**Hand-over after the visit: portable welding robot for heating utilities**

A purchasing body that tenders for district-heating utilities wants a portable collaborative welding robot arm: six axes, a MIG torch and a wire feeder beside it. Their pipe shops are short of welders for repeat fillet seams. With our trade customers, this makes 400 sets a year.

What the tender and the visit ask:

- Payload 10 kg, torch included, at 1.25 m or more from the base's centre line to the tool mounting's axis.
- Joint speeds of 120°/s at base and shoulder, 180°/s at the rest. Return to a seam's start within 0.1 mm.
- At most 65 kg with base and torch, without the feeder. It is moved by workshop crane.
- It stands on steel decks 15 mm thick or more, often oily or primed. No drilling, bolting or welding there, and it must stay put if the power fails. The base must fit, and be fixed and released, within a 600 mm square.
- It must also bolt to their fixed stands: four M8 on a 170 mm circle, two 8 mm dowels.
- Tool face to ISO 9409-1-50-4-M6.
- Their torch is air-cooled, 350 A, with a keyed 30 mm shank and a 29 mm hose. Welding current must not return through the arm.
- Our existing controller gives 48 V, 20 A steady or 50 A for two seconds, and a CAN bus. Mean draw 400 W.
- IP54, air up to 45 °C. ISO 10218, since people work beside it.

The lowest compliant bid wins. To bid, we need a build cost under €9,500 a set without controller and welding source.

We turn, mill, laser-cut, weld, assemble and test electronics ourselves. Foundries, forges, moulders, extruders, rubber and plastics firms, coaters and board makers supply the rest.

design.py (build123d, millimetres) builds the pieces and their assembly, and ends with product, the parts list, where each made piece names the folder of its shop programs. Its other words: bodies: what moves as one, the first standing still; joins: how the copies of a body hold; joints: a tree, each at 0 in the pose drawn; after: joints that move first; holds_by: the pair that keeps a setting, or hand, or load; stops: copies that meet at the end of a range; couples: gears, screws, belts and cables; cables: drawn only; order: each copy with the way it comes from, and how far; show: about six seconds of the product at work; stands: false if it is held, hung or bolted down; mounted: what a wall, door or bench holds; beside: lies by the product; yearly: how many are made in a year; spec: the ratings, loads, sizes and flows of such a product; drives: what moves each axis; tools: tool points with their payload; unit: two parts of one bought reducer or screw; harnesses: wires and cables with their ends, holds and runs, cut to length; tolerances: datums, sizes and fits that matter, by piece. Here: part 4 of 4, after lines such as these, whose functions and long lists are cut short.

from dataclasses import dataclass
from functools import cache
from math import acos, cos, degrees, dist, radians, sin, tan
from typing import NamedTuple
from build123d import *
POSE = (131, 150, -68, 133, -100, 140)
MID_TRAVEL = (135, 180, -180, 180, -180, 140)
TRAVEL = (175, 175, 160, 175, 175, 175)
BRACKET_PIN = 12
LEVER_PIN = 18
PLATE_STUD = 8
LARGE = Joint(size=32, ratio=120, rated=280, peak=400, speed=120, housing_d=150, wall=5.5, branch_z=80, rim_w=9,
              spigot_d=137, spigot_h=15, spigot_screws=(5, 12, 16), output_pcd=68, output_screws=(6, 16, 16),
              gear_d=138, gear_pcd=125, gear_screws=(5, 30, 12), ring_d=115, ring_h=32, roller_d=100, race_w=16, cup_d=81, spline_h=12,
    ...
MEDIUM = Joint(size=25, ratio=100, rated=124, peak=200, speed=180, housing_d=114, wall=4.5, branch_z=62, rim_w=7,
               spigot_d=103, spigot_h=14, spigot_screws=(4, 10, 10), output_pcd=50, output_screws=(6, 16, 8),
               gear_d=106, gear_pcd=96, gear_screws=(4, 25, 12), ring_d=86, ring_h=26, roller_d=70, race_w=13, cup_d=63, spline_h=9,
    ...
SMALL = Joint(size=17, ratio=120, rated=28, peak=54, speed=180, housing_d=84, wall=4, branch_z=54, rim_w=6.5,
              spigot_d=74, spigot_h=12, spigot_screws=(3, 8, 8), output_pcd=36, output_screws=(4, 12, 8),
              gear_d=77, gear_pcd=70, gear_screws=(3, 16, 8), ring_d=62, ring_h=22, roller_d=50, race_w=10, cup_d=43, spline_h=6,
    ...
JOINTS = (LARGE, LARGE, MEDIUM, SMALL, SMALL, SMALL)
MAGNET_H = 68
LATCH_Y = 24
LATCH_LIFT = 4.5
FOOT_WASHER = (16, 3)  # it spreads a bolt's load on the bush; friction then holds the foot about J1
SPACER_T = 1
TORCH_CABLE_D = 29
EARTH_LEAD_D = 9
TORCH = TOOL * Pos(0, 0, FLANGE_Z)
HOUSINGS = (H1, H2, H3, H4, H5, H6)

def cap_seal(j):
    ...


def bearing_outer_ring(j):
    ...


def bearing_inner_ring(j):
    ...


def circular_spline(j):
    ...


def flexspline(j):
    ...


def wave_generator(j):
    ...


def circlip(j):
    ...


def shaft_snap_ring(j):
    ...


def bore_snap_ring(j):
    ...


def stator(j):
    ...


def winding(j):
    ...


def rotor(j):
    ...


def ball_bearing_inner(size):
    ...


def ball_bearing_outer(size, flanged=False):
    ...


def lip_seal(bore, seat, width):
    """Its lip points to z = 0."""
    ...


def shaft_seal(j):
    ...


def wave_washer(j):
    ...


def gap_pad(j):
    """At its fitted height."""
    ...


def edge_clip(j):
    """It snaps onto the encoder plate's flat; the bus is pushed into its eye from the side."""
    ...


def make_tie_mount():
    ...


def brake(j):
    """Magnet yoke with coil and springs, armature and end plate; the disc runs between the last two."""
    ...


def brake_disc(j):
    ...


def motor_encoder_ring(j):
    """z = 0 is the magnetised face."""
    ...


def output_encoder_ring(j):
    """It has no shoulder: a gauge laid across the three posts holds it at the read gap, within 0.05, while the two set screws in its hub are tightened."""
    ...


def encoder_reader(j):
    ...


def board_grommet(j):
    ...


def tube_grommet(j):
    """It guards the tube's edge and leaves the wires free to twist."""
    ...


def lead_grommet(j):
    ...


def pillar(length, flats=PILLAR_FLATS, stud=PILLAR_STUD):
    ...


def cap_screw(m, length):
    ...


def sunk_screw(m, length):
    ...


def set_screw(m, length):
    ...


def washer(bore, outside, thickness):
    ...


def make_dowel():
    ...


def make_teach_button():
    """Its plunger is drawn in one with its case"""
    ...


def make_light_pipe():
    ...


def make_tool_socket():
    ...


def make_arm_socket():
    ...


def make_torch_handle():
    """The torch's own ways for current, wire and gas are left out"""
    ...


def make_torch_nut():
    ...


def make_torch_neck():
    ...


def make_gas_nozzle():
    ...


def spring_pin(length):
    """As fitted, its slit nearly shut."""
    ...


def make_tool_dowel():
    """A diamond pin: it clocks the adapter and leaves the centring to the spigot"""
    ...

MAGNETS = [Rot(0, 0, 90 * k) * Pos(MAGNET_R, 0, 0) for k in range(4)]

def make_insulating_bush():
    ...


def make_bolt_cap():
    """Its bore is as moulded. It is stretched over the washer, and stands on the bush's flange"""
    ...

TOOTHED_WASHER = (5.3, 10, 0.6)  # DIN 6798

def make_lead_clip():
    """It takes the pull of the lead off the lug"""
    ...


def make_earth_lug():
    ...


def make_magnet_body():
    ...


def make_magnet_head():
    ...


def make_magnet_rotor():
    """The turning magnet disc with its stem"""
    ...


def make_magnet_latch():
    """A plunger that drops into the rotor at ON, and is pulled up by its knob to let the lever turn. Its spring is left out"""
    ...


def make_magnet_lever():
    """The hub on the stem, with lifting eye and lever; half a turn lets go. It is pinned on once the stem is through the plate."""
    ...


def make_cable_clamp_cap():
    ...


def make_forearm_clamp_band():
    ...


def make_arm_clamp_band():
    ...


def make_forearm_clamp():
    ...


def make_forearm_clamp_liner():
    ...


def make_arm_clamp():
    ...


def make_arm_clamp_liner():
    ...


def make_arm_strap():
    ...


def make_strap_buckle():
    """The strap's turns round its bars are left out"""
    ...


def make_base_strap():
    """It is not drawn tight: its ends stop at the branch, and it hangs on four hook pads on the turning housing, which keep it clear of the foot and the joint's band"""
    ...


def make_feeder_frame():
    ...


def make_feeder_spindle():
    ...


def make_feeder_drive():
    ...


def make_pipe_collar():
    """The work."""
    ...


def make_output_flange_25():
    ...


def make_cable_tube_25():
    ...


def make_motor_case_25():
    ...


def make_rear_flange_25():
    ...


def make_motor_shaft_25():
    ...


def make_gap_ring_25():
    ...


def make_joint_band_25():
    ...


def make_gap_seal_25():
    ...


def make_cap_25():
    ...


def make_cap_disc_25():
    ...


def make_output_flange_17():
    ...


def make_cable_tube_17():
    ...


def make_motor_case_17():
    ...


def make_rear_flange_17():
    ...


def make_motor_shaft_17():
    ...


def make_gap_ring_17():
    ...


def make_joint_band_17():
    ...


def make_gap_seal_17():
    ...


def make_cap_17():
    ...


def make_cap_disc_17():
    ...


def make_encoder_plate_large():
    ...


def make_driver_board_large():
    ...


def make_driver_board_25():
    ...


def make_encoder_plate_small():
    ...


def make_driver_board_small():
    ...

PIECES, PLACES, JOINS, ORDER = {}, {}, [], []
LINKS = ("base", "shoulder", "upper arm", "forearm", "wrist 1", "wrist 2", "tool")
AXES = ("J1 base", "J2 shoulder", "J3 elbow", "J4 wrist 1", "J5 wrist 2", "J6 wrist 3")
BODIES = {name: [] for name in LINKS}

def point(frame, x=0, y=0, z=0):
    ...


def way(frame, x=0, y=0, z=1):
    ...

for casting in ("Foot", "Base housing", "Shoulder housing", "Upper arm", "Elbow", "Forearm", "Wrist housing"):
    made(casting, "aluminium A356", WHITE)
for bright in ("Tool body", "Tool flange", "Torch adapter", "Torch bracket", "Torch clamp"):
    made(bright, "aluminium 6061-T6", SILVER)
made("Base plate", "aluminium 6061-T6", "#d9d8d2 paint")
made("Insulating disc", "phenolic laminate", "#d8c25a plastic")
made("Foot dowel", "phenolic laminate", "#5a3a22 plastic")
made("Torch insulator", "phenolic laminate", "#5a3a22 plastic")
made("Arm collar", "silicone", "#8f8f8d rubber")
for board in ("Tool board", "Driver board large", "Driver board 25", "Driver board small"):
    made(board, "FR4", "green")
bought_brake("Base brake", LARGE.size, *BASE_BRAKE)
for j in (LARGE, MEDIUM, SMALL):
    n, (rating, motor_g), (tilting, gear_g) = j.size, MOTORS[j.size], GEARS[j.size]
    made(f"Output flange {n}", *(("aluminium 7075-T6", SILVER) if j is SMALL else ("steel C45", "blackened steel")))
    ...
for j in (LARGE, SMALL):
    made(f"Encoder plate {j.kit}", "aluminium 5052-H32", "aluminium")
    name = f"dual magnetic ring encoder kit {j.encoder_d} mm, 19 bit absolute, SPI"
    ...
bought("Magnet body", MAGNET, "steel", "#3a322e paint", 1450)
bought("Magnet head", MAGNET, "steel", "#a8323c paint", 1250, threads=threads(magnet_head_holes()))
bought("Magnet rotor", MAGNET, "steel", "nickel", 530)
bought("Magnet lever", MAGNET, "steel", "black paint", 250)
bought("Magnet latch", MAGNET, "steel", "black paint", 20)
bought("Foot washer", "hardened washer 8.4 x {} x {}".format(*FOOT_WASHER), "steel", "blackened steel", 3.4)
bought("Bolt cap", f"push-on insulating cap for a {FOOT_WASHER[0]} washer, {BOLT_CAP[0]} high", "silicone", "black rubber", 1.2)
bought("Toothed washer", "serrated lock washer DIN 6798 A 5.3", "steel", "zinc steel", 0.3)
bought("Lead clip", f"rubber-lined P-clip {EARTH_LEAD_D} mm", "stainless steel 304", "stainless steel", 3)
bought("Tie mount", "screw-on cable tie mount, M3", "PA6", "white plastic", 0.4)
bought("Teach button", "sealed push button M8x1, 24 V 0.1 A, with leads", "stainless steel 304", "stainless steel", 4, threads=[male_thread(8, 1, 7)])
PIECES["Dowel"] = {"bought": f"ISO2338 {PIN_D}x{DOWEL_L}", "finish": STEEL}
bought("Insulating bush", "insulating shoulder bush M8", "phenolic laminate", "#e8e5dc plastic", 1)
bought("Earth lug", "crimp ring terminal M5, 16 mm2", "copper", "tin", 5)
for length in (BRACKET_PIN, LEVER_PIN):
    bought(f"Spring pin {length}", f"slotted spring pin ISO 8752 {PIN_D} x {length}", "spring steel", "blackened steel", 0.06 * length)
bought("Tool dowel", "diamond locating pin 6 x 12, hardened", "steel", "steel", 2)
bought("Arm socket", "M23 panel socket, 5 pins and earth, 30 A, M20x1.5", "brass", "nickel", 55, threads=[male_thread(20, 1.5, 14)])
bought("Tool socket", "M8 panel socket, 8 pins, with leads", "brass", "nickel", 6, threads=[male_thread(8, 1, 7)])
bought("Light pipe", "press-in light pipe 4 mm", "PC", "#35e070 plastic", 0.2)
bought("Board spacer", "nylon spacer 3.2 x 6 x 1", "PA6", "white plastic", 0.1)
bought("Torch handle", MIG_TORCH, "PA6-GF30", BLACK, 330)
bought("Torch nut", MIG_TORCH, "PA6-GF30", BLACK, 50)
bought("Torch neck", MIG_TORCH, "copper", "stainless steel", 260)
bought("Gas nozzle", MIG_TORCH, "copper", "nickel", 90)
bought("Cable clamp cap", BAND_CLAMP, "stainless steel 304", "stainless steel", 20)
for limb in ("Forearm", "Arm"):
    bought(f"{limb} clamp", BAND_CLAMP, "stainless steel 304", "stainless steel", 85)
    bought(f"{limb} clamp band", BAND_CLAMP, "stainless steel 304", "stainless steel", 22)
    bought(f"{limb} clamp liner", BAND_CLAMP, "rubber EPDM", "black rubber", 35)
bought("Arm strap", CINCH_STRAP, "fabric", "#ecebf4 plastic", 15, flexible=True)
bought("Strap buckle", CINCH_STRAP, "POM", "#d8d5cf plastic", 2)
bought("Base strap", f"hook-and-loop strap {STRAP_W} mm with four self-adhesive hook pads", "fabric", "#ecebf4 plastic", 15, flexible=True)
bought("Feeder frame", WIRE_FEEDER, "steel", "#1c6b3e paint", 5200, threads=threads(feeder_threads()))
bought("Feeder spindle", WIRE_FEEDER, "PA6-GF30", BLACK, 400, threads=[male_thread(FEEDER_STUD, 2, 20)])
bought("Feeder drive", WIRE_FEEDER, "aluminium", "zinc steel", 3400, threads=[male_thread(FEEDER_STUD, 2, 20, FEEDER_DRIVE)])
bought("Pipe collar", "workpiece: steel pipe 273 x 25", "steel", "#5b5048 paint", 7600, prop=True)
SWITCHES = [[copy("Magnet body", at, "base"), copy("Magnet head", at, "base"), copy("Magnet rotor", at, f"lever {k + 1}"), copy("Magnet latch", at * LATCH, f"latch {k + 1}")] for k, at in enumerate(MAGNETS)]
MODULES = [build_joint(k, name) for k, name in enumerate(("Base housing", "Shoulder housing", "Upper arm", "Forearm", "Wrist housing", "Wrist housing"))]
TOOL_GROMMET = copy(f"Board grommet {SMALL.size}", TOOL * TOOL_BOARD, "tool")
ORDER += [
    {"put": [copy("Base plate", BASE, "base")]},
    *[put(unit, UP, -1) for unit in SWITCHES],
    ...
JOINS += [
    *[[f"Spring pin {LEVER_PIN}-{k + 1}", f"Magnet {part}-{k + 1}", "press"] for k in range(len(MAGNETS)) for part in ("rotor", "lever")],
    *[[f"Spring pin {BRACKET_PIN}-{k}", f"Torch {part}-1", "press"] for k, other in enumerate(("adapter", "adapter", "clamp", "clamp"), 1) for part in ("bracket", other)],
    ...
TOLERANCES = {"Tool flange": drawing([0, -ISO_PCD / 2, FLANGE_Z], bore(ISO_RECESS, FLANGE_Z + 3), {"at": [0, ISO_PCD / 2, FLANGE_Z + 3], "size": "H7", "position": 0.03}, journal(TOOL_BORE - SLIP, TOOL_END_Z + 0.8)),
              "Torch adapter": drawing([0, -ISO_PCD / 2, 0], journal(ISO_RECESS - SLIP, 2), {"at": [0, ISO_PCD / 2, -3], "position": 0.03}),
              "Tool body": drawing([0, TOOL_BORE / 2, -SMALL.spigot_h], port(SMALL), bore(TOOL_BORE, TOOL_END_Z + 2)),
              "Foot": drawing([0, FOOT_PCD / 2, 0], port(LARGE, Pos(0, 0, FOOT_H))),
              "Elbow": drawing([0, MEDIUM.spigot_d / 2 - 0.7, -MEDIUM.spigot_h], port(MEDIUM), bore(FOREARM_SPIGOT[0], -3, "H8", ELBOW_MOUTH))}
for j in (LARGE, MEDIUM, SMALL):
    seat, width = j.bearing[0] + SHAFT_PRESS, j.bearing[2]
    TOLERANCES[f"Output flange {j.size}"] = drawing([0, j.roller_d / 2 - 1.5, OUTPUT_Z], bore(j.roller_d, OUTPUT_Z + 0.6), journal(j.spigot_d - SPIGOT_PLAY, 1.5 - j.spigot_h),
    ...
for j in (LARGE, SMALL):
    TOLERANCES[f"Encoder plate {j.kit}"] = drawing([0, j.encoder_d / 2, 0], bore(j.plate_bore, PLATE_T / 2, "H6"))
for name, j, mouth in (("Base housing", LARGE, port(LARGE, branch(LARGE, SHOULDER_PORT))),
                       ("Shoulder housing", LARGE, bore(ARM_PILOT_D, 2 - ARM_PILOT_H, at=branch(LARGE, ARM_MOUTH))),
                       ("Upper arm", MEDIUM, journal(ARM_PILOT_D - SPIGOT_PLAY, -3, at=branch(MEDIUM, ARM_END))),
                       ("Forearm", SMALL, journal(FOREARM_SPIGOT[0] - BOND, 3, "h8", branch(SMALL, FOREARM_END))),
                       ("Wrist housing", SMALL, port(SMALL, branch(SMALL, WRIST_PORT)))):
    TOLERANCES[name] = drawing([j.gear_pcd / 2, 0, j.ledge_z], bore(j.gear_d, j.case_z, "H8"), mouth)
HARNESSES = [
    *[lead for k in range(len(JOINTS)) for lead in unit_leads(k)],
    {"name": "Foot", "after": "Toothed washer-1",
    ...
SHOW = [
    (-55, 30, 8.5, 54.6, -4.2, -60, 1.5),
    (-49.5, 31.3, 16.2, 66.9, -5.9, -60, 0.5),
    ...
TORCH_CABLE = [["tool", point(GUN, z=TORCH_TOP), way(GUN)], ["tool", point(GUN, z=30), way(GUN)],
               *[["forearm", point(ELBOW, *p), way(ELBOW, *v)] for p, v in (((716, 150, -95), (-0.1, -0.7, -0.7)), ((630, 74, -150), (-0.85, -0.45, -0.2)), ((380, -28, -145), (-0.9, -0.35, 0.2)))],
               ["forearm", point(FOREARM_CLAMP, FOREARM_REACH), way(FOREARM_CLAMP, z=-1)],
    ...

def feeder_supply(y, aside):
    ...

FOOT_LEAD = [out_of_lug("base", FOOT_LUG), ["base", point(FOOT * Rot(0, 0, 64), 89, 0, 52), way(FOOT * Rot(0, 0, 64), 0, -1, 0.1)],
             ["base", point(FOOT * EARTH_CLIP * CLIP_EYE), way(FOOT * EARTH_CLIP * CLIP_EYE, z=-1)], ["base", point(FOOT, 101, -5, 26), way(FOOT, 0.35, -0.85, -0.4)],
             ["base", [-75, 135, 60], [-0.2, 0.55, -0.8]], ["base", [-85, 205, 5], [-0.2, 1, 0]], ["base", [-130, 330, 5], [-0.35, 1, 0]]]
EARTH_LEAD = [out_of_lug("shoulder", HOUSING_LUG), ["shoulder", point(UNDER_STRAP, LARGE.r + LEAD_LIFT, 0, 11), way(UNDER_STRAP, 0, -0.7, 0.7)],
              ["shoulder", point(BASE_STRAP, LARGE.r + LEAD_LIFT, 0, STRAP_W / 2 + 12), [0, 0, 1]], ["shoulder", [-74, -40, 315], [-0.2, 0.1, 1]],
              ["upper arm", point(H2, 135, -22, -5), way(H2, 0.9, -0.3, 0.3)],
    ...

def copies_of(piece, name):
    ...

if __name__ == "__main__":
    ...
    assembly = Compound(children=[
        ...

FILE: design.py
        *copies_of(rotor(LARGE), "Rotor 32"),  # Rotor 32
        *copies_of(ball_bearing_inner(LARGE.bearing), "Bearing inner ring 32"),  # Bearing inner ring 32
        *copies_of(ball_bearing_outer(LARGE.bearing), "Bearing outer ring 32"),  # Bearing outer ring 32
        *copies_of(shaft_seal(LARGE), "Shaft seal 32"),  # Shaft seal 32
        *copies_of(wave_washer(LARGE), "Wave washer 32"),  # Wave washer 32
        *copies_of(lead_grommet(LARGE), "Lead grommet 32"),  # Lead grommet 32
        *copies_of(board_grommet(LARGE), "Board grommet 32"),  # Board grommet 32
        *copies_of(circlip(LARGE), "Circlip 32"),  # Circlip 32
        *copies_of(shaft_snap_ring(LARGE), "Shaft snap ring 32"),  # Shaft snap ring 32
        *copies_of(bore_snap_ring(LARGE), "Bore snap ring 32"),  # Bore snap ring 32
        *copies_of(brake(LARGE), "Brake 32"),  # Brake 32
        *copies_of(brake_disc(LARGE), "Brake disc 32"),  # Brake disc 32
        *copies_of(brake(LARGE), "Base brake 32"),  # Base brake 32
        *copies_of(brake_disc(LARGE), "Base brake disc 32"),  # Base brake disc 32
        *copies_of(make_output_flange_25(), "Output flange 25"),  # Output flange 25
        *copies_of(make_cable_tube_25(), "Cable tube 25"),  # Cable tube 25
        *copies_of(make_motor_case_25(), "Motor case 25"),  # Motor case 25
        *copies_of(make_rear_flange_25(), "Rear flange 25"),  # Rear flange 25
        *copies_of(make_motor_shaft_25(), "Motor shaft 25"),  # Motor shaft 25
        *copies_of(make_gap_ring_25(), "Gap ring 25"),  # Gap ring 25
        *copies_of(make_joint_band_25(), "Joint band 25"),  # Joint band 25
        *copies_of(make_gap_seal_25(), "Gap seal 25"),  # Gap seal 25
        *copies_of(cap_seal(MEDIUM), "Cap seal 25"),  # Cap seal 25
        *copies_of(make_cap_25(), "Cap 25"),  # Cap 25
        *copies_of(make_cap_disc_25(), "Cap disc 25"),  # Cap disc 25
        *copies_of(bearing_outer_ring(MEDIUM), "Crossed roller outer ring 25"),  # Crossed roller outer ring 25
        *copies_of(bearing_inner_ring(MEDIUM), "Crossed roller inner ring 25"),  # Crossed roller inner ring 25
        *copies_of(circular_spline(MEDIUM), "Circular spline 25"),  # Circular spline 25
        *copies_of(flexspline(MEDIUM), "Flexspline 25"),  # Flexspline 25
        *copies_of(wave_generator(MEDIUM), "Wave generator 25"),  # Wave generator 25
        *copies_of(stator(MEDIUM), "Stator 25"),  # Stator 25
        *copies_of(winding(MEDIUM), "Stator winding 25"),  # Stator winding 25
        *copies_of(rotor(MEDIUM), "Rotor 25"),  # Rotor 25
        *copies_of(ball_bearing_inner(MEDIUM.bearing), "Bearing inner ring 25"),  # Bearing inner ring 25
        *copies_of(ball_bearing_outer(MEDIUM.bearing), "Bearing outer ring 25"),  # Bearing outer ring 25
        *copies_of(shaft_seal(MEDIUM), "Shaft seal 25"),  # Shaft seal 25
        *copies_of(wave_washer(MEDIUM), "Wave washer 25"),  # Wave washer 25
        *copies_of(lead_grommet(MEDIUM), "Lead grommet 25"),  # Lead grommet 25
        *copies_of(board_grommet(MEDIUM), "Board grommet 25"),  # Board grommet 25
        *copies_of(circlip(MEDIUM), "Circlip 25"),  # Circlip 25
        *copies_of(shaft_snap_ring(MEDIUM), "Shaft snap ring 25"),  # Shaft snap ring 25
        *copies_of(bore_snap_ring(MEDIUM), "Bore snap ring 25"),  # Bore snap ring 25
        *copies_of(brake(MEDIUM), "Brake 25"),  # Brake 25
        *copies_of(brake_disc(MEDIUM), "Brake disc 25"),  # Brake disc 25
        *copies_of(make_output_flange_17(), "Output flange 17"),  # Output flange 17
        *copies_of(make_cable_tube_17(), "Cable tube 17"),  # Cable tube 17
        *copies_of(make_motor_case_17(), "Motor case 17"),  # Motor case 17
        *copies_of(make_rear_flange_17(), "Rear flange 17"),  # Rear flange 17
        *copies_of(make_motor_shaft_17(), "Motor shaft 17"),  # Motor shaft 17
        *copies_of(make_gap_ring_17(), "Gap ring 17"),  # Gap ring 17
        *copies_of(make_joint_band_17(), "Joint band 17"),  # Joint band 17
        *copies_of(make_gap_seal_17(), "Gap seal 17"),  # Gap seal 17
        *copies_of(cap_seal(SMALL), "Cap seal 17"),  # Cap seal 17
        *copies_of(make_cap_17(), "Cap 17"),  # Cap 17
        *copies_of(make_cap_disc_17(), "Cap disc 17"),  # Cap disc 17
        *copies_of(bearing_outer_ring(SMALL), "Crossed roller outer ring 17"),  # Crossed roller outer ring 17
        *copies_of(bearing_inner_ring(SMALL), "Crossed roller inner ring 17"),  # Crossed roller inner ring 17
        *copies_of(circular_spline(SMALL), "Circular spline 17"),  # Circular spline 17
        *copies_of(flexspline(SMALL), "Flexspline 17"),  # Flexspline 17
        *copies_of(wave_generator(SMALL), "Wave generator 17"),  # Wave generator 17
        *copies_of(stator(SMALL), "Stator 17"),  # Stator 17
        *copies_of(winding(SMALL), "Stator winding 17"),  # Stator winding 17
        *copies_of(rotor(SMALL), "Rotor 17"),  # Rotor 17
        *copies_of(ball_bearing_inner(SMALL.bearing), "Bearing inner ring 17"),  # Bearing inner ring 17
        *copies_of(ball_bearing_outer(SMALL.bearing), "Bearing outer ring 17"),  # Bearing outer ring 17
        *copies_of(shaft_seal(SMALL), "Shaft seal 17"),  # Shaft seal 17
        *copies_of(wave_washer(SMALL), "Wave washer 17"),  # Wave washer 17
        *copies_of(lead_grommet(SMALL), "Lead grommet 17"),  # Lead grommet 17
        *copies_of(board_grommet(SMALL), "Board grommet 17"),  # Board grommet 17
        *copies_of(circlip(SMALL), "Circlip 17"),  # Circlip 17
        *copies_of(shaft_snap_ring(SMALL), "Shaft snap ring 17"),  # Shaft snap ring 17
        *copies_of(bore_snap_ring(SMALL), "Bore snap ring 17"),  # Bore snap ring 17
        *copies_of(brake(SMALL), "Brake 17"),  # Brake 17
        *copies_of(brake_disc(SMALL), "Brake disc 17"),  # Brake disc 17
        *copies_of(make_encoder_plate_large(), "Encoder plate large"),  # Encoder plate large
        *copies_of(make_driver_board_large(), "Driver board large"),  # Driver board large
        *copies_of(make_driver_board_25(), "Driver board 25"),  # Driver board 25
        *copies_of(motor_encoder_ring(LARGE), "Motor encoder ring large"),  # Motor encoder ring large
        *copies_of(output_encoder_ring(LARGE), "Output encoder ring large"),  # Output encoder ring large

        *copies_of(encoder_reader(LARGE), "Encoder reader large"),  # Encoder reader large
        *copies_of(ball_bearing_inner(LARGE.tail_bearing), "Tube bearing inner ring large"),  # Tube bearing inner ring large
        *copies_of(ball_bearing_outer(LARGE.tail_bearing, flanged=True), "Tube bearing outer ring large"),  # Tube bearing outer ring large
        *copies_of(lip_seal(*LARGE.nose_seal), "Nose seal large"),  # Nose seal large
        *copies_of(gap_pad(LARGE), "Gap pad large"),  # Gap pad large
        *copies_of(edge_clip(LARGE), "Edge clip large"),  # Edge clip large
        *copies_of(tube_grommet(LARGE), "Tube grommet large"),  # Tube grommet large
        *copies_of(make_encoder_plate_small(), "Encoder plate small"),  # Encoder plate small
        *copies_of(make_driver_board_small(), "Driver board small"),  # Driver board small
        *copies_of(motor_encoder_ring(SMALL), "Motor encoder ring small"),  # Motor encoder ring small
        *copies_of(output_encoder_ring(SMALL), "Output encoder ring small"),  # Output encoder ring small
        *copies_of(encoder_reader(SMALL), "Encoder reader small"),  # Encoder reader small
        *copies_of(ball_bearing_inner(SMALL.tail_bearing), "Tube bearing inner ring small"),  # Tube bearing inner ring small
        *copies_of(ball_bearing_outer(SMALL.tail_bearing, flanged=True), "Tube bearing outer ring small"),  # Tube bearing outer ring small
        *copies_of(lip_seal(*SMALL.nose_seal), "Nose seal small"),  # Nose seal small
        *copies_of(gap_pad(SMALL), "Gap pad small"),  # Gap pad small
        *copies_of(edge_clip(SMALL), "Edge clip small"),  # Edge clip small
        *copies_of(tube_grommet(SMALL), "Tube grommet small"),  # Tube grommet small
        *copies_of(make_magnet_body(), "Magnet body"),  # Magnet body
        *copies_of(make_magnet_head(), "Magnet head"),  # Magnet head
        *copies_of(make_magnet_rotor(), "Magnet rotor"),  # Magnet rotor
        *copies_of(make_magnet_lever(), "Magnet lever"),  # Magnet lever
        *copies_of(make_magnet_latch(), "Magnet latch"),  # Magnet latch
        *copies_of(make_insulating_bush(), "Insulating bush"),  # Insulating bush
        *copies_of(washer(8.4, *FOOT_WASHER), "Foot washer"),  # Foot washer
        *copies_of(make_bolt_cap(), "Bolt cap"),  # Bolt cap
        *copies_of(make_earth_lug(), "Earth lug"),  # Earth lug
        *copies_of(washer(*TOOTHED_WASHER), "Toothed washer"),  # Toothed washer
        *copies_of(make_lead_clip(), "Lead clip"),  # Lead clip
        *copies_of(make_tie_mount(), "Tie mount"),  # Tie mount
        *copies_of(make_dowel(), "Dowel"),  # Dowel
        *copies_of(spring_pin(BRACKET_PIN), "Spring pin 12"),  # Spring pin 12
        *copies_of(spring_pin(LEVER_PIN), "Spring pin 18"),  # Spring pin 18
        *copies_of(make_tool_dowel(), "Tool dowel"),  # Tool dowel
        *copies_of(make_arm_socket(), "Arm socket"),  # Arm socket
        *copies_of(make_tool_socket(), "Tool socket"),  # Tool socket
        *copies_of(make_light_pipe(), "Light pipe"),  # Light pipe
        *copies_of(washer(3.2, 6, SPACER_T), "Board spacer"),  # Board spacer
        *copies_of(make_teach_button(), "Teach button"),  # Teach button
        *copies_of(make_torch_handle(), "Torch handle"),  # Torch handle
        *copies_of(make_torch_nut(), "Torch nut"),  # Torch nut
        *copies_of(make_torch_neck(), "Torch neck"),  # Torch neck
        *copies_of(make_gas_nozzle(), "Gas nozzle"),  # Gas nozzle
        *copies_of(make_cable_clamp_cap(), "Cable clamp cap"),  # Cable clamp cap
        *copies_of(make_forearm_clamp(), "Forearm clamp"),  # Forearm clamp
        *copies_of(make_forearm_clamp_band(), "Forearm clamp band"),  # Forearm clamp band
        *copies_of(make_forearm_clamp_liner(), "Forearm clamp liner"),  # Forearm clamp liner
        *copies_of(make_arm_clamp(), "Arm clamp"),  # Arm clamp
        *copies_of(make_arm_clamp_band(), "Arm clamp band"),  # Arm clamp band
        *copies_of(make_arm_clamp_liner(), "Arm clamp liner"),  # Arm clamp liner
        *copies_of(make_arm_strap(), "Arm strap"),  # Arm strap
        *copies_of(make_strap_buckle(), "Strap buckle"),  # Strap buckle
        *copies_of(make_base_strap(), "Base strap"),  # Base strap
        *copies_of(make_feeder_frame(), "Feeder frame"),  # Feeder frame
        *copies_of(make_feeder_spindle(), "Feeder spindle"),  # Feeder spindle
        *copies_of(make_feeder_drive(), "Feeder drive"),  # Feeder drive
        *copies_of(make_pipe_collar(), "Pipe collar"),  # Pipe collar
        *copies_of(cap_screw(3, 10), "Cap screw M3x10 with nylon patch"),  # Cap screw M3x10 with nylon patch
        *copies_of(pillar(LARGE.plate_pillar, LARGE.post_flats), "Post 28"),  # Post 28
        *copies_of(cap_screw(3, 22), "Cap screw M3x22 with nylon patch"),  # Cap screw M3x22 with nylon patch
        *copies_of(cap_screw(3, 6), "Cap screw M3x6 with nylon patch"),  # Cap screw M3x6 with nylon patch
        *copies_of(set_screw(2, 3), "Set screw M2x3 with nylon patch"),  # Set screw M2x3 with nylon patch
        *copies_of(cap_screw(2, 6), "Cap screw M2x6 with nylon patch"),  # Cap screw M2x6 with nylon patch
        *copies_of(cap_screw(5, 30), "Cap screw M5x30 with nylon patch"),  # Cap screw M5x30 with nylon patch
        *copies_of(cap_screw(6, 16), "Cap screw M6x16 with nylon patch"),  # Cap screw M6x16 with nylon patch
        *copies_of(pillar(5, stud=PLATE_STUD), "Pillar 5"),  # Pillar 5
        *copies_of(pillar(LARGE.cap_pillar), "Pillar 23"),  # Pillar 23
        *copies_of(sunk_screw(5, 12), "Sunk screw M5x12 with nylon patch"),  # Sunk screw M5x12 with nylon patch
        *copies_of(sunk_screw(3, 8), "Sunk screw M3x8 with nylon patch"),  # Sunk screw M3x8 with nylon patch
        *copies_of(pillar(MEDIUM.plate_pillar, MEDIUM.post_flats), "Post 25"),  # Post 25
        *copies_of(cap_screw(3, 20), "Cap screw M3x20 with nylon patch"),  # Cap screw M3x20 with nylon patch
        *copies_of(cap_screw(4, 25), "Cap screw M4x25 with nylon patch"),  # Cap screw M4x25 with nylon patch
        *copies_of(sunk_screw(4, 10), "Sunk screw M4x10 with nylon patch"),  # Sunk screw M4x10 with nylon patch
        *copies_of(pillar(SMALL.plate_pillar, SMALL.post_flats), "Post 22"),  # Post 22
        *copies_of(cap_screw(2, 16), "Cap screw M2x16 with nylon patch"),  # Cap screw M2x16 with nylon patch
        *copies_of(cap_screw(3, 16), "Cap screw M3x16 with nylon patch"),  # Cap screw M3x16 with nylon patch
        *copies_of(cap_screw(4, 12), "Cap screw M4x12 with nylon patch"),  # Cap screw M4x12 with nylon patch
        *copies_of(pillar(SMALL.cap_pillar), "Pillar 18"),  # Pillar 18
        *copies_of(sunk_screw(5, 20), "Painted screw M5x20 with nylon patch"),  # Painted screw M5x20 with nylon patch
        *copies_of(cap_screw(5, 10), "Cap screw M5x10 with nylon patch"),  # Cap screw M5x10 with nylon patch
        *copies_of(cap_screw(8, 35), "Cap screw M8x35 with nylon patch"),  # Cap screw M8x35 with nylon patch
        *copies_of(sunk_screw(5, 20), "Sunk screw M5x20 with nylon patch"),  # Sunk screw M5x20 with nylon patch
        *copies_of(sunk_screw(4, 10), "Painted screw M4x10 with nylon patch"),  # Painted screw M4x10 with nylon patch
        *copies_of(cap_screw(3, 8), "Cap screw M3x8 with nylon patch"),  # Cap screw M3x8 with nylon patch
        *copies_of(sunk_screw(3, 10), "Sunk screw M3x10 with nylon patch"),  # Sunk screw M3x10 with nylon patch
        *copies_of(cap_screw(5, 20), "Cap screw M5x20 with nylon patch"),  # Cap screw M5x20 with nylon patch
    ])

product = {
    "name": "Collaborative welding robot arm",
    "yearly": 400,
    "pieces": PIECES,
    "bodies": BODIES,
    "joins": JOINS,
    "joints": [
        # The arm's own ranges. On this base the upper arm meets the magnets and the plate beyond about 135 degrees from upright;
        # the controller's limits keep it from them and from the deck
        *[{"name": name, "type": "hinge", "on": LINKS[k], "moves": LINKS[k + 1], "at": point(HOUSINGS[k]), "axis": way(HOUSINGS[k]),
           "range": [MID_TRAVEL[k] - POSE[k] - TRAVEL[k], MID_TRAVEL[k] - POSE[k] + TRAVEL[k]]} for k, name in enumerate(AXES)],
        *[{"name": f"J{k + 1} motor", "type": "hinge", "on": LINKS[k + (k < 2)], "moves": f"J{k + 1} rotor", "at": point(home, z=JOINTS[k].rotor_z), "axis": way(home)} for k, home in enumerate(HOUSINGS)],
        *[{"name": f"magnet {k + 1}", "type": "hinge", "on": "base", "moves": f"lever {k + 1}", "at": point(at, z=MAGNET_H), "axis": [0, 0, 1], "range": [0, 180],
           "after": {f"latch {k + 1}": LATCH_LIFT}, "holds_by": SWITCHES[k][:1:-1]} for k, at in enumerate(MAGNETS)],
        *[{"name": f"latch {k + 1}", "type": "slide", "on": "base", "moves": f"latch {k + 1}", "at": point(at, 0, LATCH_Y, MAGNET_H), "axis": [0, 0, 1], "range": [0, LATCH_LIFT]}
          for k, at in enumerate(MAGNETS)],
    ],
    "stops": [{"joint": f"{joint} {k + 1}", "at": end, "between": [moving, head]} for k, (_, head, disc, latch) in enumerate(SWITCHES)
              for joint, moving, travel in (("magnet", disc, 180), ("latch", latch, LATCH_LIFT)) for end in (0, travel)],
    "couples": [{"follows": f"J{k + 1} motor", "drive": AXES[k], "ratio": JOINTS[k].ratio * (1 if k < 2 else -1), "between": [c["Wave generator"], c["Flexspline"]], "unit": True}
                for k, c in enumerate(MODULES)],
    # The joints' own ratings. On the magnets J1's driver gives half of its torque, which is twice what that axis asks in motion.
    "drives": [{"joint": name, "by": [c["Stator"], c["Rotor"]], "rated": j.rated, "peak": j.peak, "speed": j.speed, "brake": True} for name, j, c in zip(AXES, JOINTS, MODULES)],
    "tools": [{"on": "Tool flange-1", "at": point(TORCH), "payload_kg": 10}],
    "tolerances": TOLERANCES,
    "harnesses": HARNESSES,
    "cables": [{"d": TORCH_CABLE_D, "finish": "black rubber", "through": TORCH_CABLE}, *[{"d": EARTH_LEAD_D, "finish": "black rubber", "through": lead} for lead in (EARTH_LEAD, FOOT_LEAD)],
               {"d": 10, "finish": "grey rubber", "through": feeder_supply(310, 0)}, {"d": 7, "finish": "#c9b558 rubber", "through": feeder_supply(330, 9)}],
    "order": ORDER,
    "show": [{"move": dict(zip(AXES, angles)), "seconds": seconds, "steady": seconds < 1} for *angles, seconds in SHOW],
    "stands": False,
    "mounted": [unit[0] for unit in SWITCHES] + ["Pipe collar-1"],  # nothing is bolted: the magnets grip the steel deck, and the collar is tacked to it
    "beside": ["Feeder frame-1"],  # the whole feeder stands on the deck, though its copies count among the base's
    "spec": {"grams": 57000, "volts": 48, "watts": 400, "ip": 54, "ambient": 45, "mates": [["Tool flange-1", "PCD 50"], ["Foot-1", "PCD 170"]]},
}
